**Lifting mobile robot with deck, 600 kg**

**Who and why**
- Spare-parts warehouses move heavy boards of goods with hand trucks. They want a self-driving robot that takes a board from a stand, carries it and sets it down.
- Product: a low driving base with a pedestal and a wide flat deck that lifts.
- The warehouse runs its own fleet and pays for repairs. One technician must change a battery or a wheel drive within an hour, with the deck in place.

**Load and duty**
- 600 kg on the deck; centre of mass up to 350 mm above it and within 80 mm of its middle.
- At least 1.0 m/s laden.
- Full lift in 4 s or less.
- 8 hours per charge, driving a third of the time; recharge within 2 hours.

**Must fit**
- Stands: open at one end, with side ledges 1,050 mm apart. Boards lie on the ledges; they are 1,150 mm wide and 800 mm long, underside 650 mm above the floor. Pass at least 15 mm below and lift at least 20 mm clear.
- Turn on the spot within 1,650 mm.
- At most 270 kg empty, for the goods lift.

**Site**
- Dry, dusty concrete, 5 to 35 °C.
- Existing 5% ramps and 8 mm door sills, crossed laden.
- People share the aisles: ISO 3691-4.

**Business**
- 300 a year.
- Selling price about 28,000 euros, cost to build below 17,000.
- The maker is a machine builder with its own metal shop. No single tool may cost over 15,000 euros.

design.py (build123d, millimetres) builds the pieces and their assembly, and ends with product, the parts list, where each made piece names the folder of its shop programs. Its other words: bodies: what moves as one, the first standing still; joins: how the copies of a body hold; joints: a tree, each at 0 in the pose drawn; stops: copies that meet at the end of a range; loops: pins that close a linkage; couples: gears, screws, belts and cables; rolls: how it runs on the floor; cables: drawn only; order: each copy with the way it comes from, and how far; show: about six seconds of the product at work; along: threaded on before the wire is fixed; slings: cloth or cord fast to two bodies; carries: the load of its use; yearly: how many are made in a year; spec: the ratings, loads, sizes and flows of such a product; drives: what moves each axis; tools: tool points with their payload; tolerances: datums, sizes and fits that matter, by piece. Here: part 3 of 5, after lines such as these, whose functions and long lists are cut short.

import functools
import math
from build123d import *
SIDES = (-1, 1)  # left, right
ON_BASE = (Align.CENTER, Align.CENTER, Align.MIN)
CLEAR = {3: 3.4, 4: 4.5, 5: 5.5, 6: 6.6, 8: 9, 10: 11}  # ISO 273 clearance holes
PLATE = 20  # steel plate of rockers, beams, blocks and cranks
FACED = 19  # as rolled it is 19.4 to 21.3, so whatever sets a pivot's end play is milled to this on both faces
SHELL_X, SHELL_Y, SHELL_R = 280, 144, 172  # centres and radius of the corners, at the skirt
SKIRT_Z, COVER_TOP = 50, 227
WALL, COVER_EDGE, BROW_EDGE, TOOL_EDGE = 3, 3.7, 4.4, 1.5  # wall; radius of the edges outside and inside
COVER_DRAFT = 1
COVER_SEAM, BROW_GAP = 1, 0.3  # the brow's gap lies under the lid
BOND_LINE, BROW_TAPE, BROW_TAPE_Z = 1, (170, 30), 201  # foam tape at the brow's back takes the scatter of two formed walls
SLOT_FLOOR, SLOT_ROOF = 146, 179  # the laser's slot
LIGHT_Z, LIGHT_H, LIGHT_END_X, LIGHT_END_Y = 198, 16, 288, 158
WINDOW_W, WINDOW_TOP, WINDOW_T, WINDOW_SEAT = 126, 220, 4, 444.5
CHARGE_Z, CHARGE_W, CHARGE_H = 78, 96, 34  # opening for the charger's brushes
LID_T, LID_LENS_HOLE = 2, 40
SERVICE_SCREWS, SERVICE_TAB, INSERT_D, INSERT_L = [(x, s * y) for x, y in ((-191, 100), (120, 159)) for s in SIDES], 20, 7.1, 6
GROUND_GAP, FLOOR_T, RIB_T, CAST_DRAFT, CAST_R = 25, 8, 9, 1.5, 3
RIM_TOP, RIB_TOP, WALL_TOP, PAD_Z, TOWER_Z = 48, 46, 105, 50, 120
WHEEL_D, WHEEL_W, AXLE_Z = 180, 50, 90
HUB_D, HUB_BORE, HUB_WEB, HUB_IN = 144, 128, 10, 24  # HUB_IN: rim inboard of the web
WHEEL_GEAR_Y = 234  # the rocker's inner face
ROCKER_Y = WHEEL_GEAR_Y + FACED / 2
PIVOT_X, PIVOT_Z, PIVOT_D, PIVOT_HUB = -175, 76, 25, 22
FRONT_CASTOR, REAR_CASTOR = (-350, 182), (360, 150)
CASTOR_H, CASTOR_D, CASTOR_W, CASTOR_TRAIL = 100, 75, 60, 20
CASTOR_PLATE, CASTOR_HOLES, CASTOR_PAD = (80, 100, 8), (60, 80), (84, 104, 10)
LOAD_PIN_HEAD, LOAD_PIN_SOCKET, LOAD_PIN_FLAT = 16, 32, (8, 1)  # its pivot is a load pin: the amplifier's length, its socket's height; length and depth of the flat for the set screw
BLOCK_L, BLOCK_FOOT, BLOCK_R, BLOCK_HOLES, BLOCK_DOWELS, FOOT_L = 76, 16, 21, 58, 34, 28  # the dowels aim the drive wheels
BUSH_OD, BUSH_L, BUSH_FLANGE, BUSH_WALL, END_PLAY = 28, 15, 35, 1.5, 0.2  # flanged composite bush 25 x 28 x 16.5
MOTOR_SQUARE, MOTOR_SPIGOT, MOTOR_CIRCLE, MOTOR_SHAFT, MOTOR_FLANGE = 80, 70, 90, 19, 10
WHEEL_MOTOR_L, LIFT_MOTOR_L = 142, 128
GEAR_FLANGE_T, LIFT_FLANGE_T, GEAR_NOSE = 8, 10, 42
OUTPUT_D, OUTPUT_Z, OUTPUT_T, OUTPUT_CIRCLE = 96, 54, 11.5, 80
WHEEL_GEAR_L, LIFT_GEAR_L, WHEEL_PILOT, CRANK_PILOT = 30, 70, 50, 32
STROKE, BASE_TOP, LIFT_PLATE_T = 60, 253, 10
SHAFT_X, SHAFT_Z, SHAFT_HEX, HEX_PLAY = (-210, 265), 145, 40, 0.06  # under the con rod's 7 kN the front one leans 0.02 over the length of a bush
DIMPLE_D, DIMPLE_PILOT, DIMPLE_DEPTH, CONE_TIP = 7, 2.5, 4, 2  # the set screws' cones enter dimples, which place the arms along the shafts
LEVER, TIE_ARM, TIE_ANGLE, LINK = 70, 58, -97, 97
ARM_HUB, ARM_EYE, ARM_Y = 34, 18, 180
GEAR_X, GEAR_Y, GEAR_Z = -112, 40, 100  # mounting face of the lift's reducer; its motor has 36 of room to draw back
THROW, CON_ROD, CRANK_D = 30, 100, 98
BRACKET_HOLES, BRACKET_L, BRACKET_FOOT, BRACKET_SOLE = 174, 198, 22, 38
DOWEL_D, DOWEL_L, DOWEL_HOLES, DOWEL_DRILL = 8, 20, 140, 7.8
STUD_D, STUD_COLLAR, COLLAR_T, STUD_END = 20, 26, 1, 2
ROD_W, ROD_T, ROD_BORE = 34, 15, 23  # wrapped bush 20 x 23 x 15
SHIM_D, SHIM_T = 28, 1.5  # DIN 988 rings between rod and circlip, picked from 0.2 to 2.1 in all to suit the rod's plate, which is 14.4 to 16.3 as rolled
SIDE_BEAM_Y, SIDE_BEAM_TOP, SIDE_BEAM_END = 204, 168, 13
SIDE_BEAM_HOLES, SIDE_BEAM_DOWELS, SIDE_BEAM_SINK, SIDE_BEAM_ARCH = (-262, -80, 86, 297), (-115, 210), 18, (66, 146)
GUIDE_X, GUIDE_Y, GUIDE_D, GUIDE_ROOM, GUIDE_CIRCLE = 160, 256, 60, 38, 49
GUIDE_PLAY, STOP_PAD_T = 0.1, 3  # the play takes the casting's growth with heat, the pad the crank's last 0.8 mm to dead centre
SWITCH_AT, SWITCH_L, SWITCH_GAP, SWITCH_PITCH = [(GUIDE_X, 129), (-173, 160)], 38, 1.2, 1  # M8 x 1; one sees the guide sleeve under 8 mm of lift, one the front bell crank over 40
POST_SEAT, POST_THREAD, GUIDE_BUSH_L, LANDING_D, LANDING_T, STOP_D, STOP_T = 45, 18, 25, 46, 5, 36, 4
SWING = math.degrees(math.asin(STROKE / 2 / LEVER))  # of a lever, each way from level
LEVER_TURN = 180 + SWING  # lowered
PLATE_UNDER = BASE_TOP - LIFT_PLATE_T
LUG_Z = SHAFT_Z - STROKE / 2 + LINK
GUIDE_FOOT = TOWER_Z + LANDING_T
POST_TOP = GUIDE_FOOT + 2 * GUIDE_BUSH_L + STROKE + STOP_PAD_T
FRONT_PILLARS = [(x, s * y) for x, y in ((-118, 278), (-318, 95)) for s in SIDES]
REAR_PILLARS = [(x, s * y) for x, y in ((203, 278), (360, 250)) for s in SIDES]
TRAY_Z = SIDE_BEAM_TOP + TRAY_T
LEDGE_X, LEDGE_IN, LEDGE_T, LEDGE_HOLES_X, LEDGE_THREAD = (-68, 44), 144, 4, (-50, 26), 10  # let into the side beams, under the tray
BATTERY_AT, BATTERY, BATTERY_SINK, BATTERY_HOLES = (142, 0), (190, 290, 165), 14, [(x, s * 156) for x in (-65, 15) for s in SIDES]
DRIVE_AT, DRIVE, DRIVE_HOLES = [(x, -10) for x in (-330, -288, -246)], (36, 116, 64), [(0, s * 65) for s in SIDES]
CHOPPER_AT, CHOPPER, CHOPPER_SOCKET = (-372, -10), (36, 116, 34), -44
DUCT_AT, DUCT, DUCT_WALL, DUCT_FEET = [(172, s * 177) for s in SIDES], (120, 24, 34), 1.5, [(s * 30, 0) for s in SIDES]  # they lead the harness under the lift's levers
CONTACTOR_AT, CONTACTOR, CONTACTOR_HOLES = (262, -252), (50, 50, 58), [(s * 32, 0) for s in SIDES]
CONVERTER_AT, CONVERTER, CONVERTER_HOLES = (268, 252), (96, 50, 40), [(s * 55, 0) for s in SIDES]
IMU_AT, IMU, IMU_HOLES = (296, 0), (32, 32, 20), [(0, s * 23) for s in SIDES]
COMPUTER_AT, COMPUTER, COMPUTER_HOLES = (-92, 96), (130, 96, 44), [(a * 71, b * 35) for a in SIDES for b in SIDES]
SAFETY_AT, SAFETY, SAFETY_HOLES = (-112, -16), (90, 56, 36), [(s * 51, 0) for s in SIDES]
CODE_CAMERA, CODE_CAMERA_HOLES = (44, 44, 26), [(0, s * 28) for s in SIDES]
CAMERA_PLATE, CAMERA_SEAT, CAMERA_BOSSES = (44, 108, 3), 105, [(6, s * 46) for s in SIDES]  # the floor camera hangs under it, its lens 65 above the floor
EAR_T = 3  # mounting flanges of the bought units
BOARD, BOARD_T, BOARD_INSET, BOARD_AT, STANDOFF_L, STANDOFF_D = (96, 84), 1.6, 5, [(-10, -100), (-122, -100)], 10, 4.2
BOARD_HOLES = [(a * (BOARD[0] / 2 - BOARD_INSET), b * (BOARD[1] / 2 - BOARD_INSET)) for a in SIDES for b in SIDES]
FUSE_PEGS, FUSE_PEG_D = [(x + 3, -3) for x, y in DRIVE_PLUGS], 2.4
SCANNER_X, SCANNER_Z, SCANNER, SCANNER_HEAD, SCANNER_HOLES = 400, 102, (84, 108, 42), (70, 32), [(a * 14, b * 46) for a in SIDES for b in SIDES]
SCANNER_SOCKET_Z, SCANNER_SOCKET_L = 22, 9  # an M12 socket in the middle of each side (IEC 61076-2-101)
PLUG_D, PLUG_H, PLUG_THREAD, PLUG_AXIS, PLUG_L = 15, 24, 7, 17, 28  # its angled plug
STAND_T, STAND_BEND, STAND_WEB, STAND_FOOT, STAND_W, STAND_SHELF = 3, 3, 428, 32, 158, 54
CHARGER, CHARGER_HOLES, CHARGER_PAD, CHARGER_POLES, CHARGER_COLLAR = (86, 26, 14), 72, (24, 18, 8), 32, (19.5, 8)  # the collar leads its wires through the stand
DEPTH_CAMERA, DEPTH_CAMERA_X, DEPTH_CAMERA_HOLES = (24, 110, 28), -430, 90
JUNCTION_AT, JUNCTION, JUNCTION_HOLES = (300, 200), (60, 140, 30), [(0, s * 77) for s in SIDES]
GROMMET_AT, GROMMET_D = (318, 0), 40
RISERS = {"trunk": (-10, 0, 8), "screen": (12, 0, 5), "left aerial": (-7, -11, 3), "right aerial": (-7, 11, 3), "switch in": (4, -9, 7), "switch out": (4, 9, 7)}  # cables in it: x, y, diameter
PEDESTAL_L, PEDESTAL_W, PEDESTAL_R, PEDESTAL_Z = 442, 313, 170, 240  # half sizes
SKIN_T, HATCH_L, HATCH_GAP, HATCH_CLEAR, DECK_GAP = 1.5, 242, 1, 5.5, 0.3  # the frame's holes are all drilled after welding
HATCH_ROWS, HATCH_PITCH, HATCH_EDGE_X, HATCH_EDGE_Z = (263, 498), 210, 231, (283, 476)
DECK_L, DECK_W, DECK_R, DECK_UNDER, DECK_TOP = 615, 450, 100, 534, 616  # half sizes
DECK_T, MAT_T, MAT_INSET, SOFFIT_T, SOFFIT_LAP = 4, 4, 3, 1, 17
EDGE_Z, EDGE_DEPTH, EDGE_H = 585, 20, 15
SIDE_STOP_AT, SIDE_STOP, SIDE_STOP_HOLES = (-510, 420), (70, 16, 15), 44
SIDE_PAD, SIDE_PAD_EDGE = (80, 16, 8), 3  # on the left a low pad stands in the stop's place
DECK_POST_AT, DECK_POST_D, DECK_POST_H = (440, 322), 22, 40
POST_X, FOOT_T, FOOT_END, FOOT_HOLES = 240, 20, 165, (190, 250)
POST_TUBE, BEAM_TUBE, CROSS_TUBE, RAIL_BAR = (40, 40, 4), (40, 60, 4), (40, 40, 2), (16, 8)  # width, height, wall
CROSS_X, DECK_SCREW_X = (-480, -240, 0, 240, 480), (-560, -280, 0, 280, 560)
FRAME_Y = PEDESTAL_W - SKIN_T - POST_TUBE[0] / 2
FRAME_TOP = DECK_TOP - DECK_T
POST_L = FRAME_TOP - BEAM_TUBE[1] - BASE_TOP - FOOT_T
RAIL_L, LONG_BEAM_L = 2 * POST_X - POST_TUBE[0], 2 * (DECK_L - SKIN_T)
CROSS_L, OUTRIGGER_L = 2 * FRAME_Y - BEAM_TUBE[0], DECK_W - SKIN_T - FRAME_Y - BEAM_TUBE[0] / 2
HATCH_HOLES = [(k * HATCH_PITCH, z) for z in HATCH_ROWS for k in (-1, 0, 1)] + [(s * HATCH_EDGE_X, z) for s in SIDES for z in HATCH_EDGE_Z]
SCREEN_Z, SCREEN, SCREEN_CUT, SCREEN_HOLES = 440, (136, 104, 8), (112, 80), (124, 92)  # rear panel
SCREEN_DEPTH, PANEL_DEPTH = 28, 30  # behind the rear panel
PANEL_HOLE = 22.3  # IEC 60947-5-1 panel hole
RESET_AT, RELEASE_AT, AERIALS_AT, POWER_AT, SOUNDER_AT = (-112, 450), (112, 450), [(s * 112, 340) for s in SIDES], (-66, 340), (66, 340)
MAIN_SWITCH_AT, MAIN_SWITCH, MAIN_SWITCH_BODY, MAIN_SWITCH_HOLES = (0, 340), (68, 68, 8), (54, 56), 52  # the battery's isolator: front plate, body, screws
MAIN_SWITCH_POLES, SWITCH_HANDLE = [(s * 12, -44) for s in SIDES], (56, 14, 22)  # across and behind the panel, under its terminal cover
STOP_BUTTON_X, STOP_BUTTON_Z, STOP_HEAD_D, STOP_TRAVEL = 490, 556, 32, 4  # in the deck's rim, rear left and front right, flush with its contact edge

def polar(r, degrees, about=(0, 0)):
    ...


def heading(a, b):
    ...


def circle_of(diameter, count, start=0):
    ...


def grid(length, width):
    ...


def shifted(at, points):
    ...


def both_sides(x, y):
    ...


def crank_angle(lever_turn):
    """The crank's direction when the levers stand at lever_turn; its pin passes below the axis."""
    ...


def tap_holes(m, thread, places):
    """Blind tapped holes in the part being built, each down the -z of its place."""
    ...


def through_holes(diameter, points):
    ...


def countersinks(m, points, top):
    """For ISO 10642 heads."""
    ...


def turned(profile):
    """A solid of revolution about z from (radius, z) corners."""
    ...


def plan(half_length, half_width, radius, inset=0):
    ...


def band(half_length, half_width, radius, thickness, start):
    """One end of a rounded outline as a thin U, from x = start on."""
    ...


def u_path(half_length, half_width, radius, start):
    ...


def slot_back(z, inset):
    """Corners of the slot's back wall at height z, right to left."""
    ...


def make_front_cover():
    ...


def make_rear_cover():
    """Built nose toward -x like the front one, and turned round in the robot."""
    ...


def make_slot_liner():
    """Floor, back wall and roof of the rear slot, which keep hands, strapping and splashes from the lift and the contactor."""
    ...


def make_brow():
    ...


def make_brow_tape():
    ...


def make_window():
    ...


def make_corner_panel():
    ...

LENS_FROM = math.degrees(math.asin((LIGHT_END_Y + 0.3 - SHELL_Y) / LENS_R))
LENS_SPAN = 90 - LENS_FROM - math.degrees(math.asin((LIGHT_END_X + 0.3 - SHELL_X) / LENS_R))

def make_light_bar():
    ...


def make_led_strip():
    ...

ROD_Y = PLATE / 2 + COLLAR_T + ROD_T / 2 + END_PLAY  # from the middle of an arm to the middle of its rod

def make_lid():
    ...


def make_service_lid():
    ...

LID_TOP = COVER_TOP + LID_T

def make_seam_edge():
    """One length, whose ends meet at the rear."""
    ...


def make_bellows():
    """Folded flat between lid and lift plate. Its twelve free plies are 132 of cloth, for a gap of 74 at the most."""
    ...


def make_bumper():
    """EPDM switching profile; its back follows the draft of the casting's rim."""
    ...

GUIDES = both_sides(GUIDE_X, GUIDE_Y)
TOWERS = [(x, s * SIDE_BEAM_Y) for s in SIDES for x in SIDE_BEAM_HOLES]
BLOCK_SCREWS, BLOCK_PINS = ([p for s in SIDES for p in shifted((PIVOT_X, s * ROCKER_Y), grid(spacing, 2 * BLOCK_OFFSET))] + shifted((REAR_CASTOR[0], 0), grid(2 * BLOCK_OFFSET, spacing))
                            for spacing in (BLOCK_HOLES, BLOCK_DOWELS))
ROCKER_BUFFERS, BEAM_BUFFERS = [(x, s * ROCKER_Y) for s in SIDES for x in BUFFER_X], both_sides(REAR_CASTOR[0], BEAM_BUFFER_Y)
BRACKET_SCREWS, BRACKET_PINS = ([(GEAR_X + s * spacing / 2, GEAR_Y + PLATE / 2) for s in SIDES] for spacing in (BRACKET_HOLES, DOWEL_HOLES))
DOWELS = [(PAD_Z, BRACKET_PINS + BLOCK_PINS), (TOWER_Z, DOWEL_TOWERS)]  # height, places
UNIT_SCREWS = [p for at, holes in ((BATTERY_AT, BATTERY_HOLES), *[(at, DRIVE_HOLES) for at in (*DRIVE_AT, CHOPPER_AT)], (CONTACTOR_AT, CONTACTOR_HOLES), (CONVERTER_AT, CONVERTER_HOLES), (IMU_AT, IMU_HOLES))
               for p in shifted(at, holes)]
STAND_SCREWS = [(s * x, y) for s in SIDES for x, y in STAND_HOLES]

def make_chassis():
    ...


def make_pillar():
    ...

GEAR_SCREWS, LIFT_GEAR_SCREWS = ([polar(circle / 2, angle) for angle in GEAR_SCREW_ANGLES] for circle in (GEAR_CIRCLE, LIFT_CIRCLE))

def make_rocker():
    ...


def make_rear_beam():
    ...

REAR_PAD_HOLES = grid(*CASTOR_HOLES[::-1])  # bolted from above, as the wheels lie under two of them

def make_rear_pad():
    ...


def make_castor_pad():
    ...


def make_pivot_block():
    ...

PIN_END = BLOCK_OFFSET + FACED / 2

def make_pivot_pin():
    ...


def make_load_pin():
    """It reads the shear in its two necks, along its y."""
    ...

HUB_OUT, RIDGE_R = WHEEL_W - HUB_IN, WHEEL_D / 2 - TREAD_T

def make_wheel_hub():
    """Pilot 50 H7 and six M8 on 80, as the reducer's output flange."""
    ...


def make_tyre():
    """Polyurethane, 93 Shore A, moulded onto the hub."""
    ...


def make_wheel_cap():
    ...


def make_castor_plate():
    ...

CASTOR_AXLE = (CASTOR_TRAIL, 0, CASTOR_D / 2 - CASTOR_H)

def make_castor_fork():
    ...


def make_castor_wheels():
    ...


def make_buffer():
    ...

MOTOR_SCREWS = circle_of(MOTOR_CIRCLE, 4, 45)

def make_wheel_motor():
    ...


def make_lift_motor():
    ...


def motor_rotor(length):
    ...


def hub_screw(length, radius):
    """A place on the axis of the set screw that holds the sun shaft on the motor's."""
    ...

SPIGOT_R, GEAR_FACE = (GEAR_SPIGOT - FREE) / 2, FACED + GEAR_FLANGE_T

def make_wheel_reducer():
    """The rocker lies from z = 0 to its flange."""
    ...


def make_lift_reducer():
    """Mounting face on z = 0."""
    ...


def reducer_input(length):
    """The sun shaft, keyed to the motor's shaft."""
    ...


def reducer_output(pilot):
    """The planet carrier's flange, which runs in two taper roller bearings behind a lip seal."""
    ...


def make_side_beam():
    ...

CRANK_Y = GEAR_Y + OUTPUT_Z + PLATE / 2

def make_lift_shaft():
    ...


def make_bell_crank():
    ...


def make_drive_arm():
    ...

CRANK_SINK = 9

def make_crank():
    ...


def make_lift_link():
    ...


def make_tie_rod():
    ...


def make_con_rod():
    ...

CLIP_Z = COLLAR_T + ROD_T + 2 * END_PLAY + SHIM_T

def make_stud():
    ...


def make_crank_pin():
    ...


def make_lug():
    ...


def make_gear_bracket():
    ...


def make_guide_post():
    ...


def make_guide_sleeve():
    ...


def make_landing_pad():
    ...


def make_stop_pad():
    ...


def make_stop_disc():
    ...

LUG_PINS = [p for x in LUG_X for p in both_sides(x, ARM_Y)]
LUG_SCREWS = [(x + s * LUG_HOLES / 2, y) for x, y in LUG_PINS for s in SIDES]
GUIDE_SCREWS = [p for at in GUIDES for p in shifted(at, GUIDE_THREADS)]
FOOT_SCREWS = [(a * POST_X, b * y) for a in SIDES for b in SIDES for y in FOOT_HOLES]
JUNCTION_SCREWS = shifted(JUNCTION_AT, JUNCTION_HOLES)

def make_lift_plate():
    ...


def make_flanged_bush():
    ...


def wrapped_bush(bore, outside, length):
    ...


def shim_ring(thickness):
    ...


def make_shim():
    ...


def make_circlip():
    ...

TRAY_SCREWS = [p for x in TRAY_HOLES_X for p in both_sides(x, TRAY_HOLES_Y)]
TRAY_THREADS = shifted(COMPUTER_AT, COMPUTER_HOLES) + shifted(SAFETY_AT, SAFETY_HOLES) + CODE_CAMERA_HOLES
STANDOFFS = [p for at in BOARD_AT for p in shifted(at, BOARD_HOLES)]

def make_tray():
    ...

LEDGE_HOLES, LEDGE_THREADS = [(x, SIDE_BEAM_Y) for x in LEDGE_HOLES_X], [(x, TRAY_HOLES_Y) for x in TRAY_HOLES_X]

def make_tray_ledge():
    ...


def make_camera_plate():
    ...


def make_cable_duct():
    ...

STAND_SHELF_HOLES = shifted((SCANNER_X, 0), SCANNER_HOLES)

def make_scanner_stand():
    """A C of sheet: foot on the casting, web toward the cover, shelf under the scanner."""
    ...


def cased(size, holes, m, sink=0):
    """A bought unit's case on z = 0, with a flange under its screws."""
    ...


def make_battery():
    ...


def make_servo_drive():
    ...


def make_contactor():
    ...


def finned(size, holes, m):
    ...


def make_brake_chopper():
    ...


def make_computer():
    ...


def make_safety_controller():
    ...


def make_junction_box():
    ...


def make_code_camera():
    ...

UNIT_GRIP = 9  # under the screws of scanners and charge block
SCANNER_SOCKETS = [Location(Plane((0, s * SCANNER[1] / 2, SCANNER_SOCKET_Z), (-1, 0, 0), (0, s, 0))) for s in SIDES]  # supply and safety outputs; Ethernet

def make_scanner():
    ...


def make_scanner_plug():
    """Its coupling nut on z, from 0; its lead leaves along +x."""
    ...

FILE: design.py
def make_depth_camera():
    with BuildPart() as camera:
        Box(*DEPTH_CAMERA, align=ON_BASE)
        fillet(camera.edges().filter_by(Axis.X), 5)
        with Locations(*[Location((-DEPTH_CAMERA[0] / 2, y, DEPTH_CAMERA[2] / 2), (0, 90, 0)) for y in (-36, 0, 36)]):
            Hole(7, 2)  # lenses and projector
        with Locations(*both_sides(0, DEPTH_CAMERA_HOLES / 2)):
            Hole(2, 8)
    return camera.part


CHARGE_POLES = [Pos(s * CHARGER_POLES / 2, 0, CHARGER[2] - 5) for s in SIDES]


def make_charge_block():
    with BuildPart() as block:
        Box(*CHARGER, align=ON_BASE)
        fillet(block.edges().filter_by(Axis.Z), 3)
        with Locations(*[(s * CHARGER_HOLES / 2, 0, CHARGER[2]) for s in SIDES]):
            CounterBoreHole(CLEAR[5] / 2, 5, CHARGER[2] - UNIT_GRIP)
        with Locations(*CHARGE_POLES):
            Box(*CHARGER_PAD, align=ON_BASE, mode=Mode.SUBTRACT)
        Cylinder(CHARGER_COLLAR[0] / 2, CHARGER_COLLAR[1], align=(Align.CENTER, Align.CENTER, Align.MAX))
    return block.part


def make_charge_contact():
    with BuildPart() as contact:
        Box(*CHARGER_PAD, align=ON_BASE)
        chamfer(contact.edges().group_by(Axis.Z)[-1], 1)
    return contact.part


def make_end_switch():
    return turned([(0, 0), (4, 0), (4, SWITCH_L - 8), (3, SWITCH_L - 8), (3, SWITCH_L), (0, SWITCH_L)])


def board_blank():
    with BuildPart() as board:
        Box(*BOARD, BOARD_T, align=ON_BASE)
        through_holes(3.2, BOARD_HOLES)
    return board.part


def make_power_board():
    with BuildPart() as board:
        add(board_blank())
        through_holes(FUSE_PEG_D, FUSE_PEGS)
    return board.part


def make_light_board():
    return board_blank()


def standoff(m, diameter, length):
    return turned([(m / 2, 0), (diameter / 2, 0), (diameter / 2, length), (m / 2, length)])


def make_grommet():
    """Slit to each hole, and tight on each cable as its strain relief."""
    groove, lip = GROMMET_D / 2, GROMMET_D / 2 + 3
    with BuildPart() as grommet:
        add(turned([(0, -LID_T - 3), (groove - 1, -LID_T - 3), (groove + 1.2, -LID_T), (groove, -LID_T), (groove, 0), (lip, 0), (lip, 2), (0, 2)]))
        for x, y, diameter in RISERS.values():
            through_holes(diameter, [(x, y)])
    return grommet.part


def make_screen():
    with BuildPart() as screen:
        Box(*SCREEN, align=ON_BASE)
        fillet(screen.edges().filter_by(Axis.Z), 4)
        with Locations((0, 0, SCREEN[2])):
            Box(96, 56, 2, mode=Mode.SUBTRACT)
        Box(SCREEN_CUT[0] - 2, SCREEN_CUT[1] - 2, SCREEN_DEPTH, align=(Align.CENTER, Align.CENTER, Align.MAX))
        with Locations(*grid(*SCREEN_HOLES)):
            Hole(2, 7)
    return screen.part


def panel_unit(front):
    """A 22 mm panel unit: its threaded barrel behind z = 0, and the given outline in front."""
    return turned([(0, -PANEL_DEPTH), (9.5, -PANEL_DEPTH), (9.5, -13), (11, -13), (11, 0), *front])


def make_push_button():
    return panel_unit([(13, 0), (12, 2), (9, 2), (9, 1), (0, 1)])


def make_brake_release():
    with BuildPart() as switch:
        add(panel_unit([(14.5, 0), (14, 10), (0, 10)]))
        Box(3, 20, 26, align=ON_BASE)  # its key
    return switch.part


MAIN_SWITCH_SCREWS = grid(MAIN_SWITCH_HOLES, MAIN_SWITCH_HOLES)


def switch_spindle(gap=0):
    """Its collar keeps the handle in the switch."""
    return turned([(0, 0), (6 + gap, 0), (6 + gap, gap - 16), (9 + gap, gap - 16), (9 + gap, -20 - gap), (0, -20 - gap)])


def make_main_switch():
    with BuildPart() as switch:
        Box(*MAIN_SWITCH, align=ON_BASE)
        fillet(switch.edges().filter_by(Axis.Z), 6)
        Cylinder(MAIN_SWITCH_BODY[0] / 2, MAIN_SWITCH_BODY[1], align=(Align.CENTER, Align.CENTER, Align.MAX))
        with Locations(*MAIN_SWITCH_SCREWS):
            Cylinder(2, 7, align=ON_BASE, mode=Mode.SUBTRACT)
        add(switch_spindle(0.1).moved(Pos(0, 0, MAIN_SWITCH[2] + 0.1)), mode=Mode.SUBTRACT)
    return switch.part


def make_main_switch_handle():
    """Upright is on; a quarter turn off, it takes a padlock."""
    length, width, height = SWITCH_HANDLE
    with BuildPart() as handle:
        Cylinder(length / 2, 4, align=ON_BASE)
        with BuildSketch():
            SlotOverall(length - 2, width, rotation=90)
        extrude(amount=height)
        fillet(handle.edges().group_by(Axis.Z)[-1], 2)
        through_holes(7, [Location((0, -length / 4, height / 2 + 2), (0, 90, 0))])
        add(switch_spindle())
    return handle.part


def make_stop_button():
    return panel_unit([(19, 0), (19, 2), (11, 3), (11, 6), (9.15, 6), (9.15, 1), (0, 1)])


def make_stop_button_head():
    with BuildPart() as head:
        with Locations((0, 0, 6 + STOP_TRAVEL)):
            Cylinder(STOP_HEAD_D / 2, EDGE_DEPTH - 6 - STOP_TRAVEL, align=ON_BASE)
        fillet(head.edges().sort_by(Axis.Z)[-1], 6)
        with Locations((0, 0, 1 + STOP_TRAVEL)):
            Cylinder(9, 5, align=ON_BASE)
    return head.part


def nut(m, flats, height):
    with BuildPart() as part:
        with BuildSketch():
            RegularPolygon(flats / 2, 6, major_radius=False)
            Circle(m / 2, mode=Mode.SUBTRACT)
        extrude(amount=height)
    return part.part


def make_lock_nut():
    with BuildPart() as part:
        add(nut(5, 8, 4.7))
        add(turned([(2.5, 4.7), (3.75, 4.7), (3.2, 6.2), (2.5, 6.2)]))  # nylon ring
    return part.part


def make_dowel():
    with BuildPart() as pin:
        Cylinder(DOWEL_D / 2, DOWEL_L, align=ON_BASE)
        chamfer(pin.edges().filter_by(GeomType.CIRCLE), 0.8)
    return pin.part


# ======================================================================== carrier
def tube(size, length):
    """Hollow section along z from 0."""
    width, height, wall = size
    with BuildPart() as section:
        with BuildSketch():
            RectangleRounded(width, height, 1.5 * wall)
            RectangleRounded(width - 2 * wall, height - 2 * wall, wall / 2, mode=Mode.SUBTRACT)
        extrude(amount=length)
    return section.part


def tapped_tube(size, length, along, offset=0):
    """With M4 threads through its +y wall."""
    with BuildPart() as section:
        add(tube(size, length))
        with Locations(*[Location((offset, size[1] / 2, z), (-90, 0, 0)) for z in along]):
            Hole(2, size[2] + 1)
    return section.part


POST_THREADS = [z - BASE_TOP - FOOT_T for z in HATCH_EDGE_Z]
POST_OFFSETS = [s * (POST_X - HATCH_EDGE_X) for s in SIDES]
RAIL_THREADS = [RAIL_L / 2 + k * HATCH_PITCH for k in (-1, 0, 1)]
LONG_BEAM_THREADS = [LONG_BEAM_L / 2 + x for x in DECK_SCREW_X]


def make_post_a():
    return tapped_tube(POST_TUBE, POST_L, POST_THREADS, POST_OFFSETS[0])


def make_post_b():
    return tapped_tube(POST_TUBE, POST_L, POST_THREADS, POST_OFFSETS[1])


def make_hatch_rail():
    with BuildPart() as rail:
        Box(*RAIL_BAR, RAIL_L, align=ON_BASE)
        through_holes(4, [Location((0, 0, z), (-90, 0, 0)) for z in RAIL_THREADS])
    return rail.part


def make_long_beam():
    return tapped_tube(BEAM_TUBE, LONG_BEAM_L, LONG_BEAM_THREADS)


def make_cross_beam():
    return tube(CROSS_TUBE, CROSS_L)


def make_outrigger():
    return tube(CROSS_TUBE, OUTRIGGER_L)


def foot_outline():
    """The right-hand one, in the robot's y."""
    with BuildSketch() as foot:
        with Locations((0, FOOT_END)):
            Rectangle(POST_TUBE[0], FRAME_Y + POST_TUBE[1] / 2 - FOOT_END, align=(Align.CENTER, Align.MIN))
    return foot.sketch


FOOT_DRILLED = [(0, y) for y in (*FOOT_HOLES, FRAME_Y)]  # the last vents the post


def make_foot():
    with BuildPart() as foot:
        extrude(foot_outline(), amount=FOOT_T)
        through_holes(CLEAR[10], FOOT_DRILLED)
    return foot.part


SKIN_PLAN, SKIN_H = (PEDESTAL_L, PEDESTAL_W, PEDESTAL_R, SKIN_T, HATCH_L), DECK_UNDER - PEDESTAL_Z
PANEL_UNITS = [RESET_AT, RELEASE_AT, *AERIALS_AT, POWER_AT, SOUNDER_AT]


def rear_panel_openings():
    """In the robot's y, and the height above the skin's lower edge."""
    with BuildSketch() as openings:
        with Locations(*shifted((0, -PEDESTAL_Z), PANEL_UNITS)):
            Circle(PANEL_HOLE / 2)
        with Locations((0, SCREEN_Z - PEDESTAL_Z)):
            Rectangle(*SCREEN_CUT)
            with Locations(*grid(*SCREEN_HOLES)):
                Circle(CLEAR[4] / 2)
        with Locations(*shifted((0, -PEDESTAL_Z), [MAIN_SWITCH_AT])):
            Circle(MAIN_SWITCH_BODY[0] / 2 + 0.5)
            with Locations(*MAIN_SWITCH_SCREWS):
                Circle(CLEAR[4] / 2)
    return openings.sketch


def make_front_skin():
    with BuildPart() as skin:
        extrude(band(*SKIN_PLAN), amount=SKIN_H)
    return skin.part


def make_rear_skin():
    with BuildPart() as skin:
        extrude(band(*SKIN_PLAN), amount=SKIN_H)
        extrude(Plane.YZ * rear_panel_openings(), amount=DECK_L, mode=Mode.SUBTRACT)
    return skin.part


def hatch_outline():
    """In the robot's x and z."""
    with BuildSketch() as hatch:
        with Locations((0, PEDESTAL_Z)):
            Rectangle(2 * (HATCH_L - HATCH_GAP), SKIN_H - HATCH_GAP, align=(Align.CENTER, Align.MIN))
        with Locations(*HATCH_HOLES):
            Circle(HATCH_CLEAR / 2, mode=Mode.SUBTRACT)
    return hatch.sketch


def make_hatch():
    with BuildPart() as hatch:
        extrude(hatch_outline(), amount=SKIN_T)
    return hatch.part


def soffit_outline():
    with BuildSketch() as soffit:
        add(plan(DECK_L, DECK_W, DECK_R, SKIN_T))
        add(plan(PEDESTAL_L - SOFFIT_LAP, PEDESTAL_W - 1, PEDESTAL_R - 10), mode=Mode.SUBTRACT)
    return soffit.sketch


def make_soffit():
    with BuildPart() as soffit:
        extrude(soffit_outline(), amount=SOFFIT_T)
    return soffit.part


APRON_PLAN, APRON_H = (DECK_L, DECK_W, DECK_R, SKIN_T, 0), FRAME_TOP - DECK_UNDER - DECK_GAP  # the deck rests on the beams, clear of the apron
APRON_CABLE = (40, EDGE_Z - DECK_UNDER, 8)  # y, height and size of the hole behind the contact edge


def make_apron():
    with BuildPart() as apron:
        extrude(band(*APRON_PLAN), amount=APRON_H)
        through_holes(APRON_CABLE[2], [Location((DECK_L, *APRON_CABLE[:2]), (0, 90, 0))])
        with Locations(Location((STOP_BUTTON_X, -DECK_W, STOP_BUTTON_Z - DECK_UNDER), (90, 0, 0))):
            Hole(PANEL_HOLE / 2, 2 * SKIN_T)
    return apron.part


DECK_SCREWS = [(x, s * FRAME_Y) for s in SIDES for x in DECK_SCREW_X]
SIDE_STOPS = both_sides(*SIDE_STOP_AT)
SIDE_STOP_THREADS = [(s * SIDE_STOP_HOLES / 2, 0) for s in SIDES]
STOP_SCREWS = [p for at in SIDE_STOPS for p in shifted(at, SIDE_STOP_THREADS)] + [DECK_POST_AT]
STOP_THREAD = 9


def deck_top_outline():
    with BuildSketch() as top:
        add(plan(DECK_L, DECK_W, DECK_R))
        with Locations(*STOP_SCREWS):
            Circle(CLEAR[6] / 2, mode=Mode.SUBTRACT)
    return top.sketch


def make_deck_top():
    with BuildPart() as top:
        extrude(deck_top_outline(), amount=DECK_T)
        countersinks(4, DECK_SCREWS, DECK_T)
    return top.part


def mat_outline():
    with BuildSketch() as mat:
        add(plan(DECK_L, DECK_W, DECK_R, MAT_INSET))
        for at, (length, width, height) in zip(SIDE_STOPS, (SIDE_PAD, SIDE_STOP)):
            with Locations(at):
                RectangleRounded(length + 1, width + 1, 4, mode=Mode.SUBTRACT)
        with Locations(DECK_POST_AT):
            Circle(DECK_POST_D / 2 + 0.5, mode=Mode.SUBTRACT)
        with Locations(*DECK_SCREWS):
            Circle(5, mode=Mode.SUBTRACT)  # for the key
    return mat.sketch


def make_deck_mat():
    with BuildPart() as mat:
        extrude(mat_outline(), amount=MAT_T)
    return mat.part


def side_stop_outline(size=SIDE_STOP):
    with BuildSketch() as stop:
        RectangleRounded(*size[:2], 4)
    return stop.sketch


def make_side_pad():
    with BuildPart() as pad:
        extrude(side_stop_outline(SIDE_PAD), amount=SIDE_PAD[2])
        fillet(pad.edges().group_by(Axis.Z)[-1], SIDE_PAD_EDGE)
        through_holes(6, SIDE_STOP_THREADS)
    return pad.part


def make_side_stop():
    with BuildPart() as stop:
        extrude(side_stop_outline(), amount=SIDE_STOP[2])
        tap_holes(6, STOP_THREAD, [Location((x, y, 0), (180, 0, 0)) for x, y in SIDE_STOP_THREADS])
    return stop.part


DECK_POST_PROFILE = [(0, 0), (DECK_POST_D / 2, 0), (DECK_POST_D / 2, DECK_POST_H - 3), (DECK_POST_D / 2 - 3, DECK_POST_H), (0, DECK_POST_H)]


def make_deck_post():
    with BuildPart() as post:
        add(turned(DECK_POST_PROFILE))
        tap_holes(6, STOP_THREAD + 1, [Location((0, 0, 0), (180, 0, 0))])
    return post.part


def make_deck_edge():
    with BuildPart() as edge:
        with BuildSketch(Plane((COVER_SEAM / 2, -DECK_W, 0), (0, -1, 0), (-1, 0, 0))) as section:
            Rectangle(EDGE_DEPTH, EDGE_H, align=(Align.MIN, Align.CENTER))
            fillet(section.vertices().group_by(Axis.X)[-1], EDGE_H / 2 - 0.5)
        sweep(path=u_path(DECK_L, DECK_W, DECK_R, COVER_SEAM / 2))
    return edge.part


# ======================================================================== screws
def screw(standard, m, length):
    """The bearing face on z = 0 (a countersunk head's or set screw's top), the shank toward -z."""
    r, tip = m / 2, (m - CONE_TIP) / 2 if standard == "ISO4027" else min(0.6, 0.12 * m)
    cap = {3: 2.75, 4: 3.5, 5: 4.25, 6: 5, 8: 6.5, 10: 8}[m]
    key = {3: 2.5, 4: 3, 5: 4, 6: 5, 8: 6, 10: 8}[m] if standard == "ISO4762" else {3: 2, 4: 2.5, 5: 3, 6: 4, 8: 5, 10: 6}[m]
    dome = {3: 2.85, 4: 3.8, 5: 4.75, 6: 5.25, 8: 7, 10: 8.75}[m]
    head = {"ISO4762": [(r, 0), (cap, 0), (cap, 0.9 * m), (cap - 0.1 * m, m), (0, m)],
            "ISO7380": [(r, 0), (dome, 0), (dome, 0.08 * m), (0.85 * dome, 0.27 * m), (0.45 * m, 0.55 * m), (0, 0.55 * m)],
            "ISO10642": [(r, -0.62 * m), (1.12 * m, 0), (0, 0)],
            "ISO4026": [(r, 0), (0, 0)], "ISO4027": [(r, 0), (0, 0)]}[standard]
    with BuildPart() as part:
        add(turned([(0, -length), (r - tip, -length), (r, tip - length), *head]))
        with BuildSketch(Plane.XY.offset(head[-1][1])):
            RegularPolygon((m / 2 if standard in ("ISO4026", "ISO4027") else key) / 2, 6, major_radius=False)
        extrude(amount=-0.4 * m, mode=Mode.SUBTRACT)
    return part.part


SCREWS = {  # name: standard, size, length; all but those of covers, boards and lock nuts go in with medium thread locker
    "Reducer screw": ("ISO4762", 8, 25), "Motor screw": ("ISO4762", 6, 20), "Flange screw": ("ISO4762", 8, 20), "Castor screw": ("ISO4762", 8, 16),
    "Block screw": ("ISO4762", 8, 30), "Beam screw": ("ISO4762", 8, 50), "Bracket screw": ("ISO4762", 10, 45), "Set screw": ("ISO4027", 8, 16), "Drive screw": ("ISO10642", 8, 25),
    "Stop screw": ("ISO4762", 8, 20), "Lug screw": ("ISO10642", 8, 20), "Guide screw": ("ISO4762", 6, 20), "Unit screw": ("ISO4762", 5, 12),
    "Tray screw": ("ISO7380", 5, 10), "Module screw": ("ISO4762", 3, 6), "Board screw": ("ISO4762", 3, 6), "Scanner screw": ("ISO4762", 5, 20),
    "Charger screw": ("ISO4762", 5, 20), "Camera screw": ("ISO7380", 4, 10), "Lid screw": ("ISO7380", 5, 16), "Carrier screw": ("ISO4762", 10, 30),
    "Hatch screw": ("ISO7380", 4, 8), "Screen screw": ("ISO7380", 4, 6), "Deck screw": ("ISO10642", 4, 10), "Load stop screw": ("ISO4762", 6, 10),
    "Junction screw": ("ISO4762", 5, 12), "Hub screw": ("ISO4026", 6, 6), "Service screw": ("ISO7380", 4, 8), "Ledge screw": ("ISO7380", 5, 12),
    "Pin screw": ("ISO4026", 6, 10), "Switch screw": ("ISO7380", 4, 6), "Castor bolt": ("ISO4762", 8, 30),
}


# ======================================================================== places
def flat(points, z, flip=False):
    return [Location((x, y, z), (180 * flip, 0, 0)) for x, y in points]


def upright(point, y, turn=0, thickness=PLATE):
    """A plate that stands along the robot, its middle at y; point is (x, z)."""
    return Pos(point[0], y + thickness / 2, point[1]) * Rot(90, 0, 0) * Rot(0, 0, turn)


def facing(point, y, way):
    """Local z along the robot's y, toward way."""
    return Pos(point[0], y, point[1]) * Rot(-90 * way, 0, 0)


def on_rear_panel(y, z):
    return Location(Plane((PEDESTAL_L, y, z), (0, 1, 0), (1, 0, 0)))


ENDS = [Rot(0, 0, 180), Rot(0, 0, 0)]  # front, rear, for pieces that are built toward +x
CORNERS = [(-1, -1, 180), (-1, 1, 90), (1, -1, 270), (1, 1, 0)]
AXLE = (0, AXLE_Z)
WHEEL_GEARS = [facing(AXLE, s * WHEEL_GEAR_Y, s) * Rot(0, 0, 90 * (1 + s)) for s in SIDES]
LIFT_GEAR = facing((GEAR_X, GEAR_Z), GEAR_Y, 1) * Rot(0, 0, 180)
GEARS = [*WHEEL_GEARS, LIFT_GEAR]
GEAR_LENGTHS = (WHEEL_GEAR_L, WHEEL_GEAR_L, LIFT_GEAR_L)
MOTORS = [gear * Pos(0, 0, -length) for gear, length in zip(GEARS, GEAR_LENGTHS)]
WHEELS = [gear * Pos(0, 0, OUTPUT_Z) for gear in WHEEL_GEARS]
CASTORS = flat(both_sides(*FRONT_CASTOR) + both_sides(*REAR_CASTOR), CASTOR_H)
CASTOR_PADS = [castor * Rot(0, 0, 90 - 90 * s) for castor, s in zip(CASTORS, SIDES)]
CASTOR_PLATES = CASTORS[:2] + [castor * Rot(0, 0, 90) for castor in CASTORS[2:]]
PIVOTS = [Pos(PIVOT_X, s * ROCKER_Y, PIVOT_Z) * Rot(90, 0, 0) for s in SIDES]
REAR_PIVOT = Location(Plane((REAR_CASTOR[0], 0, PIVOT_Z), (0, 1, 0), (1, 0, 0)))
BLOCKS = [pivot * Rot(0, turn, 0) * Pos(0, 0, -PIN_END) for pivot in (*PIVOTS, REAR_PIVOT) for turn in (0, 180)]

SHAFTS = [(x, SHAFT_Z) for x in SHAFT_X]
CRANK_TURN = crank_angle(LEVER_TURN)
CRANK_RANGE = round((CRANK_TURN - crank_angle(LEVER_TURN - 2 * SWING)) % 360, 1)
CRANK_PIN, DRIVE_EYE = polar(THROW, CRANK_TURN, (GEAR_X, GEAR_Z)), polar(LEVER, LEVER_TURN + 90, SHAFTS[0])
CRANK = facing((GEAR_X, GEAR_Z), CRANK_Y - PLATE / 2, 1) * Rot(0, 0, -CRANK_TURN)
LEGS = [(shaft, s) for shaft in SHAFTS for s in SIDES]  # front left, front right, rear left, rear right
ARMS = [upright(shaft, s * ARM_Y, LEVER_TURN) for shaft, s in LEGS] + [upright(SHAFTS[0], CRANK_Y, LEVER_TURN)]
LEVER_EYES = [(polar(LEVER, LEVER_TURN, shaft), s * ARM_Y, -s) for shaft, s in LEGS]  # (x, z), the arm's y, the way its stud points
LUG_EYES = [((eye[0], LUG_Z), y, way) for eye, y, way in LEVER_EYES]
TIE_EYES = [(polar(TIE_ARM, LEVER_TURN + TIE_ANGLE, shaft), s * ARM_Y, s) for shaft, s in LEGS]
EYES = LEVER_EYES + LUG_EYES + TIE_EYES + [(DRIVE_EYE, CRANK_Y, 1), (CRANK_PIN, CRANK_Y, 1)]
STUDS = [facing(eye, y + way * PLATE / 2, way) for eye, y, way in EYES]
STUD_COUNT = len(LEVER_EYES + LUG_EYES + TIE_EYES)  # the con rod's two eyes take crank pins

PLACES = {
    "Drive screw": [gear * p for gear in WHEEL_GEARS for p in flat(GEAR_SCREWS, GEAR_FACE)],
    "Reducer screw": [LIFT_GEAR * p for p in flat(LIFT_GEAR_SCREWS, -LIFT_FLANGE_T, True)],
    "Motor screw": [motor * p for motor in MOTORS for p in flat(MOTOR_SCREWS, -MOTOR_FLANGE, True)],
    "Flange screw": [face * p for face, z in ((WHEELS[0], HUB_WEB), (WHEELS[1], HUB_WEB), (CRANK, PLATE - CRANK_SINK)) for p in flat(circle_of(OUTPUT_CIRCLE, 6, 30), z)],
    "Castor screw": [castor * p for castor in CASTORS[:2] for p in flat(grid(*CASTOR_HOLES), -CASTOR_PLATE[2], True)],
    "Castor bolt": [castor * p for castor in CASTORS[2:] for p in flat(REAR_PAD_HOLES, CASTOR_PAD[2])],
    "Block screw": flat(BLOCK_SCREWS, PAD_Z + BLOCK_FOOT),
    "Pin screw": [Pos(REAR_CASTOR[0], 0, PIVOT_Z + PIVOT_D / 2 - LOAD_PIN_FLAT[1] + SCREWS["Pin screw"][2])],
    "Beam screw": flat(TOWERS, SIDE_BEAM_TOP - SIDE_BEAM_SINK),
    "Bracket screw": flat(BRACKET_SCREWS, PAD_Z + BRACKET_FOOT),
    "Set screw": [arm * Location(((DIMPLE_D - CONE_TIP - SHAFT_HEX) / 2 - SCREWS["Set screw"][2], 0, PLATE / 2), (0, -90, 0)) for arm in ARMS],
    "Stop screw": flat(GUIDES, POST_TOP + STOP_T),
    "Lug screw": flat(LUG_SCREWS, BASE_TOP),
    "Guide screw": flat(GUIDE_SCREWS, BASE_TOP),
    "Unit screw": flat(UNIT_SCREWS, PAD_Z + EAR_T) + flat(CAMERA_BOSSES, CAMERA_SEAT + CAMERA_PLATE[2]) + flat(STAND_SCREWS, PAD_Z + STAND_T),
    "Ledge screw": flat([p for x, y in LEDGE_HOLES for p in both_sides(x, y)], SIDE_BEAM_TOP),
    "Tray screw": flat(TRAY_SCREWS, TRAY_Z),
    "Module screw": flat(TRAY_THREADS, TRAY_Z + EAR_T) + flat(CODE_CAMERA_HOLES, CAMERA_SEAT - EAR_T, True),
    "Board screw": flat(STANDOFFS, SIDE_BEAM_TOP + STANDOFF_L + BOARD_T),
    "Scanner screw": [end * p for end in ENDS for p in flat(STAND_SHELF_HOLES, SCANNER_Z + UNIT_GRIP)],
    "Charger screw": [Location((STAND_WEB + UNIT_GRIP, s * CHARGER_HOLES / 2, CHARGE_Z), (0, 90, 0)) for s in SIDES],
    "Camera screw": flat(both_sides(DEPTH_CAMERA_X, DEPTH_CAMERA_HOLES / 2), SLOT_ROOF, True),
    "Lid screw": flat(FRONT_PILLARS + REAR_PILLARS, LID_TOP),
    "Carrier screw": flat(FOOT_SCREWS, BASE_TOP + FOOT_T),
    "Hatch screw": [facing(p, s * PEDESTAL_W, s) for s in SIDES for p in HATCH_HOLES],
    "Screen screw": [on_rear_panel(0, SCREEN_Z) * p for p in flat(grid(*SCREEN_HOLES), -SKIN_T, True)],
    "Switch screw": [on_rear_panel(*MAIN_SWITCH_AT) * p for p in flat(MAIN_SWITCH_SCREWS, -SKIN_T, True)],
    "Deck screw": flat(DECK_SCREWS, DECK_TOP),
    "Load stop screw": flat(STOP_SCREWS, FRAME_TOP, True),
    "Hub screw": [gear * hub_screw(length, MOTOR_SHAFT / 2 + SCREWS["Hub screw"][2]) for gear, length in zip(GEARS, GEAR_LENGTHS)],
    "Junction screw": flat(JUNCTION_SCREWS, BASE_TOP + EAR_T),
    "Service screw": flat(SERVICE_SCREWS, COVER_TOP + 2 * LID_T),
}
LOCK_NUTS = [place * Location((0, 0, -UNIT_GRIP - STAND_T), (180, 0, 0)) for place in PLACES["Scanner screw"] + PLACES["Charger screw"]]
CASTOR_NUTS = [castor * p for castor in CASTORS[2:] for p in flat(REAR_PAD_HOLES, -CASTOR_PLATE[2], True)]

SWITCHES = [facing(SWITCH_AT[0], GUIDE_Y - GUIDE_D / 2 - SWITCH_GAP, -1), facing(SWITCH_AT[1], ARM_Y + PLATE / 2 + SWITCH_GAP, 1)]
LIGHTS = [Location((a * SHELL_X, b * SHELL_Y, LIGHT_Z), (0, 0, turn + (LENS_FROM if a == b else 90 - LENS_FROM - LENS_SPAN))) for a, b, turn in CORNERS]
STOP_BUTTONS = [facing((-s * STOP_BUTTON_X, STOP_BUTTON_Z), s * DECK_W, s) for s in SIDES]
DOWEL_PINS = [p for top, points in DOWELS for p in flat(points, top - DOWEL_L / 2)] + flat(LUG_PINS, PLATE_UNDER - DOWEL_L / 2 - 1)
SLOT_WALLS = [slot_back(BROW_TAPE_Z, 0)[k:k + 2] for k in (0, 2)]
BROW_TAPES = [Location(((a[0] + b[0]) / 2, (a[1] + b[1]) / 2, BROW_TAPE_Z), (0, 0, heading(a, b))) * Rot(90 - COVER_DRAFT, 0, 0) for a, b in SLOT_WALLS]
SCANNERS = [end * Pos(SCANNER_X, 0, SCANNER_Z) for end in ENDS]
SCANNER_PLUGS = [scanner * socket * Pos(0, 0, SCANNER_SOCKET_L - PLUG_THREAD) for scanner in SCANNERS for socket in SCANNER_SOCKETS]
CHARGE_BLOCK = Location(Plane((STAND_WEB, 0, CHARGE_Z), (0, 1, 0), (1, 0, 0)))


def placed(piece, places):
    return [place * piece for place in places]


def screws(name):
    return placed(screw(*SCREWS[name]), PLACES[name])


def along_x(y, z, length, turn=0):
    """A tube along x, centred; turn 0 has its +y wall upward."""
    return Location(Plane((-length / 2, y, z), (0, 1, 0), (1, 0, 0))) * Rot(0, 0, turn)


if __name__ == "__main__":
    assembly = Compound(children=[
        Location((0, 0, 0)) * make_chassis(),  # Chassis-1
        *placed(make_buffer(), flat(ROCKER_BUFFERS + BEAM_BUFFERS, PAD_Z)),  # Buffer
        *placed(make_pivot_block(), BLOCKS),  # Pivot block
        *placed(make_flanged_bush(), [block * Pos(0, 0, FACED) for block in BLOCKS] + [facing(shaft, s * (SIDE_BEAM_Y - FACED / 2), -s) for shaft, s in LEGS]),  # Flanged bush
        *placed(make_pivot_pin(), PIVOTS),  # Pivot pin
        *placed(make_rocker(), [upright((0, 0), s * ROCKER_Y, 0, FACED) for s in SIDES]),  # Rocker
        REAR_PIVOT * Pos(0, -PIVOT_Z, -FACED / 2) * make_rear_beam(),  # Rear beam-1
        REAR_PIVOT * make_load_pin(),  # Load pin-1
        *placed(make_castor_pad(), CASTOR_PADS),  # Castor pad
        *placed(make_rear_pad(), CASTORS[2:]),  # Rear pad
        *placed(make_castor_plate(), CASTOR_PLATES),  # Castor plate
        *placed(make_castor_fork(), CASTORS),  # Castor fork
        *placed(make_castor_wheels(), [castor * Location(CASTOR_AXLE, (90, 0, 0)) for castor in CASTORS]),  # Castor wheels
        *placed(make_wheel_reducer(), WHEEL_GEARS),  # Wheel reducer
        *placed(reducer_input(WHEEL_GEAR_L), WHEEL_GEARS),  # Wheel reducer input
        *placed(reducer_output(WHEEL_PILOT), WHEEL_GEARS),  # Wheel reducer output
        *placed(make_wheel_motor(), MOTORS[:2]),  # Wheel motor
        *placed(motor_rotor(WHEEL_MOTOR_L), MOTORS[:2]),  # Wheel motor rotor
        *placed(make_wheel_hub(), WHEELS),  # Wheel hub
        *placed(make_tyre(), WHEELS),  # Tyre
        *placed(make_wheel_cap(), [wheel * Pos(0, 0, HUB_OUT) for wheel in WHEELS]),  # Wheel cap
        upright((GEAR_X, GEAR_Z), GEAR_Y + PLATE / 2) * make_gear_bracket(),  # Gear bracket-1
        *placed(make_dowel(), DOWEL_PINS),  # Dowel
        LIFT_GEAR * make_lift_reducer(),  # Lift reducer-1
        LIFT_GEAR * reducer_input(LIFT_GEAR_L),  # Lift reducer input-1
        CRANK * Pos(0, 0, -OUTPUT_Z) * reducer_output(CRANK_PILOT),  # Lift reducer output-1
        MOTORS[2] * make_lift_motor(),  # Lift motor-1
        MOTORS[2] * motor_rotor(LIFT_MOTOR_L),  # Lift motor rotor-1
        CRANK * make_crank(),  # Crank-1
        *placed(make_side_beam(), [upright((0, 0), s * SIDE_BEAM_Y, 0, FACED) for s in SIDES]),  # Side beam
        *placed(make_lift_shaft(), [upright(shaft, 0, LEVER_TURN + 90, 0) for shaft in SHAFTS]),  # Lift shaft
        *placed(make_bell_crank(), ARMS[:4]),  # Bell crank
        ARMS[4] * make_drive_arm(),  # Drive arm-1
        *placed(make_stud(), STUDS[:STUD_COUNT]),  # Stud
        *placed(make_crank_pin(), STUDS[STUD_COUNT:]),  # Crank pin
        *placed(shim_ring(COLLAR_T), STUDS[STUD_COUNT:]),  # Inner shim
        *placed(wrapped_bush(STUD_D, ROD_BORE, ROD_T), [stud * Pos(0, 0, COLLAR_T + END_PLAY) for stud in STUDS]),  # Rod bush
        *placed(make_shim(), [stud * Pos(0, 0, CLIP_Z - SHIM_T) for stud in STUDS]),  # Shim
        *placed(make_circlip(), [stud * Pos(0, 0, CLIP_Z) for stud in STUDS]),  # Circlip
        *placed(make_lift_link(), [upright(eye, y + way * ROD_Y, 90, ROD_T) for eye, y, way in LEVER_EYES]),  # Lift link
        *placed(make_tie_rod(), [upright(eye, y + way * ROD_Y, 0, ROD_T) for eye, y, way in TIE_EYES[:2]]),  # Tie rod
        upright(DRIVE_EYE, CRANK_Y + ROD_Y, heading(DRIVE_EYE, CRANK_PIN), ROD_T) * make_con_rod(),  # Con rod-1
        *placed(make_lug(), [upright(eye, y) for eye, y, way in LUG_EYES]),  # Lug
        *placed(make_guide_post(), flat(GUIDES, TOWER_Z - POST_SEAT)),  # Guide post
        *placed(make_landing_pad(), flat(GUIDES, TOWER_Z)),  # Landing pad
        *placed(make_guide_sleeve(), flat(GUIDES, GUIDE_FOOT)),  # Guide sleeve
        *placed(wrapped_bush(PIVOT_D, BUSH_OD, GUIDE_BUSH_L), flat(GUIDES, GUIDE_FOOT) + flat(GUIDES, GUIDE_FOOT + GUIDE_BUSH_L)),  # Guide bush
        *placed(make_stop_disc(), flat(GUIDES, POST_TOP)),  # Stop disc
        *placed(make_stop_pad(), flat(GUIDES, POST_TOP - STOP_PAD_T)),  # Stop pad
        *placed(make_end_switch(), SWITCHES),  # End switch
        *placed(nut(8, 13, 4), [facing(at, SIDE_BEAM_Y + FACED / 2, 1) for at in SWITCH_AT]),  # Switch nut
        Location((0, 0, PLATE_UNDER)) * make_lift_plate(),  # Lift plate-1
        Location((*JUNCTION_AT, BASE_TOP)) * make_junction_box(),  # Junction box-1
        Location((*BATTERY_AT, PAD_Z)) * make_battery(),  # Battery-1
        *placed(make_servo_drive(), flat(DRIVE_AT, PAD_Z)),  # Servo drive
        Location((*CHOPPER_AT, PAD_Z)) * make_brake_chopper(),  # Brake chopper-1
        *placed(make_cable_duct(), flat(DUCT_AT, PAD_Z)),  # Cable duct
        Location((*CONTACTOR_AT, PAD_Z)) * make_contactor(),  # Contactor-1
        Location((*CONVERTER_AT, PAD_Z)) * finned(CONVERTER, CONVERTER_HOLES, 5),  # Converter-1
        Location((*IMU_AT, PAD_Z)) * cased(IMU, IMU_HOLES, 5),  # Inertial unit-1
        *placed(make_tray_ledge(), [Location((0, 0, SIDE_BEAM_TOP), (180, 0, 0)), Pos(0, 0, SIDE_BEAM_TOP - LEDGE_T)]),  # Tray ledge
        Location((0, 0, CAMERA_SEAT)) * make_camera_plate(),  # Camera plate-1
        Location((0, 0, SIDE_BEAM_TOP)) * make_tray(),  # Tray-1
        Location((*COMPUTER_AT, TRAY_Z)) * make_computer(),  # Computer-1
        Location((*SAFETY_AT, TRAY_Z)) * make_safety_controller(),  # Safety controller-1
        *placed(make_code_camera(), [Pos(0, 0, TRAY_Z), Location((0, 0, CAMERA_SEAT), (180, 0, 0))]),  # Code camera
        *placed(standoff(3, STANDOFF_D, STANDOFF_L), flat(STANDOFFS, SIDE_BEAM_TOP)),  # Standoff
        Location((*BOARD_AT[0], SIDE_BEAM_TOP + STANDOFF_L)) * make_power_board(),  # Power board-1
        Location((*BOARD_AT[1], SIDE_BEAM_TOP + STANDOFF_L)) * make_light_board(),  # Light board-1
        *placed(make_scanner_stand(), ENDS),  # Scanner stand
        *placed(make_scanner(), SCANNERS),  # Laser scanner
        *placed(make_scanner_plug(), SCANNER_PLUGS),  # Scanner plug
        CHARGE_BLOCK * make_charge_block(),  # Charge block-1
        *placed(make_charge_contact(), [CHARGE_BLOCK * pole for pole in CHARGE_POLES]),  # Charge contact
        *placed(make_lock_nut(), LOCK_NUTS),  # Lock nut
        *placed(make_pillar(), flat(FRONT_PILLARS + REAR_PILLARS, PAD_Z)),  # Pillar
        *placed(make_bumper(), [end * Pos(0, 0, GROUND_GAP) for end in ENDS]),  # Bumper
        Location((0, 0, 0)) * make_front_cover(),  # Front cover-1
        Location((0, 0, 0), (0, 0, 180)) * make_rear_cover(),  # Rear cover-1
        Location((0, 0, 0)) * make_slot_liner(),  # Slot liner-1
        Location((0, 0, 0)) * make_brow(),  # Brow-1
        *placed(make_brow_tape(), BROW_TAPES),  # Brow tape
        Location(Plane((-WINDOW_SEAT, 0, SLOT_ROOF), (0, -1, 0), (-1, 0, 0))) * make_window(),  # Window-1
        Location((DEPTH_CAMERA_X, 0, SLOT_ROOF + WALL)) * make_depth_camera(),  # Depth camera-1
        *placed(make_corner_panel(), [Location((a * SHELL_X, b * SHELL_Y, SKIRT_Z), (0, 0, turn)) for a, b, turn in CORNERS]),  # Corner panel
        *placed(make_light_bar(), LIGHTS),  # Light bar
        *placed(make_led_strip(), LIGHTS),  # LED strip
        Location((0, 0, COVER_TOP)) * make_lid(),  # Lid-1
        *placed(standoff(4, INSERT_D, INSERT_L), flat(SERVICE_SCREWS, LID_TOP, True)),  # Lid insert
        Location((0, 0, LID_TOP)) * make_service_lid(),  # Service lid-1
        Location((*GROMMET_AT, LID_TOP)) * make_grommet(),  # Grommet-1
        Location((0, 0, LID_TOP)) * make_seam_edge(),  # Seam edge-1
        Location((0, 0, LID_TOP)) * make_bellows(),  # Bellows-1
        *placed(make_foot(), [Pos(s * POST_X, 0, BASE_TOP) * end for s in SIDES for end in ENDS]),  # Foot
        *placed(make_post_a(), [end * Pos(POST_X, FRAME_Y, BASE_TOP + FOOT_T) for end in ENDS]),  # Post A
        *placed(make_post_b(), [end * Pos(-POST_X, FRAME_Y, BASE_TOP + FOOT_T) for end in ENDS]),  # Post B
        *placed(make_hatch_rail(), [along_x(s * (PEDESTAL_W - SKIN_T - RAIL_BAR[1] / 2), z, RAIL_L, -90 * s) for s in SIDES for z in HATCH_ROWS]),  # Hatch rail
        *placed(make_long_beam(), [along_x(s * FRAME_Y, FRAME_TOP - BEAM_TUBE[1] / 2, LONG_BEAM_L) for s in SIDES]),  # Long beam
        *placed(make_cross_beam(), [facing((x, FRAME_TOP - CROSS_TUBE[1] / 2), -CROSS_L / 2, 1) for x in CROSS_X]),  # Cross beam
        *placed(make_outrigger(), [facing((a * POST_X, FRAME_TOP - CROSS_TUBE[1] / 2), s * (FRAME_Y + BEAM_TUBE[0] / 2), s) for s in SIDES for a in SIDES]),  # Outrigger
        ENDS[0] * Pos(0, 0, PEDESTAL_Z) * make_front_skin(),  # Front skin-1
        Location((0, 0, PEDESTAL_Z)) * make_rear_skin(),  # Rear skin-1
        *placed(make_hatch(), [upright((0, 0), s * (PEDESTAL_W - SKIN_T / 2), 0, SKIN_T) for s in SIDES]),  # Hatch
        Location((0, 0, DECK_UNDER)) * make_soffit(),  # Soffit-1
        *placed(make_apron(), [end * Pos(0, 0, DECK_UNDER) for end in ENDS]),  # Apron
        *placed(make_deck_edge(), [end * Pos(0, 0, EDGE_Z) for end in ENDS]),  # Deck edge
        Location((0, 0, FRAME_TOP)) * make_deck_top(),  # Deck top-1
        Location((0, 0, DECK_TOP)) * make_deck_mat(),  # Deck mat-1
        Location((*SIDE_STOPS[0], DECK_TOP)) * make_side_pad(),  # Side pad-1
        Location((*SIDE_STOPS[1], DECK_TOP)) * make_side_stop(),  # Side stop-1
        Location((*DECK_POST_AT, DECK_TOP)) * make_deck_post(),  # Deck post-1
        on_rear_panel(0, SCREEN_Z) * make_screen(),  # Screen-1
        on_rear_panel(*MAIN_SWITCH_AT) * make_main_switch(),  # Main switch-1
        on_rear_panel(*MAIN_SWITCH_AT) * Pos(0, 0, MAIN_SWITCH[2] + 0.1) * make_main_switch_handle(),  # Main switch handle-1
        *placed(make_stop_button(), STOP_BUTTONS),  # Stop button
        *placed(make_stop_button_head(), STOP_BUTTONS),  # Stop button head
        *placed(panel_unit([(20, 0), (20, 8), (15, 16), (0, 18)]), [on_rear_panel(*at) for at in AERIALS_AT]),  # Aerial
        on_rear_panel(*POWER_AT) * make_push_button(),  # Power button-1
        on_rear_panel(*RESET_AT) * make_push_button(),  # Reset button-1
        on_rear_panel(*RELEASE_AT) * make_brake_release(),  # Brake release-1
        on_rear_panel(*SOUNDER_AT) * panel_unit([(15, 0), (14, 10), (4, 10), (4, 7), (0, 7)]),  # Sounder-1
        *placed(nut(22, 27, 4), [place * Location((0, 0, -SKIN_T), (180, 0, 0)) for place in [on_rear_panel(*at) for at in PANEL_UNITS] + STOP_BUTTONS]),  # Panel nut
        *screws("Drive screw"),  # Drive screw
        *screws("Reducer screw"),  # Reducer screw
        *screws("Motor screw"),  # Motor screw
        *screws("Hub screw"),  # Hub screw
        *screws("Flange screw"),  # Flange screw
        *screws("Castor screw"),  # Castor screw
        *screws("Castor bolt"),  # Castor bolt
        *placed(nut(8, 13, 6.8), CASTOR_NUTS),  # Castor nut
        *screws("Block screw"),  # Block screw
        *screws("Pin screw"),  # Pin screw
        *screws("Beam screw"),  # Beam screw
        *screws("Bracket screw"),  # Bracket screw
        *screws("Set screw"),  # Set screw
        *screws("Stop screw"),  # Stop screw
        *screws("Lug screw"),  # Lug screw
        *screws("Guide screw"),  # Guide screw
        *screws("Unit screw"),  # Unit screw
        *screws("Ledge screw"),  # Ledge screw
        *screws("Tray screw"),  # Tray screw
        *screws("Module screw"),  # Module screw
        *screws("Board screw"),  # Board screw
        *screws("Scanner screw"),  # Scanner screw
        *screws("Charger screw"),  # Charger screw
        *screws("Camera screw"),  # Camera screw
        *screws("Lid screw"),  # Lid screw
        *screws("Carrier screw"),  # Carrier screw
        *screws("Hatch screw"),  # Hatch screw
        *screws("Screen screw"),  # Screen screw
        *screws("Switch screw"),  # Switch screw
        *screws("Deck screw"),  # Deck screw
        *screws("Load stop screw"),  # Load stop screw
        *screws("Junction screw"),  # Junction screw
        *screws("Service screw"),  # Service screw
    ])


# ======================================================================== product
def copies(name, *numbers):
    return [f"{name}-{k}" for k in numbers]


def batch(name, size, k=1):
    """The k-th lot of so many copies."""
    return copies(name, *range(size * (k - 1) + 1, size * k + 1))


def every(name):
    return batch(name, len(PLACES[name]))


def made(names, material, finish, **more):
    return {name: {"folder": name.lower().replace(" ", "_"), "material": material, "finish": finish, **more} for name in names.split(", ")}
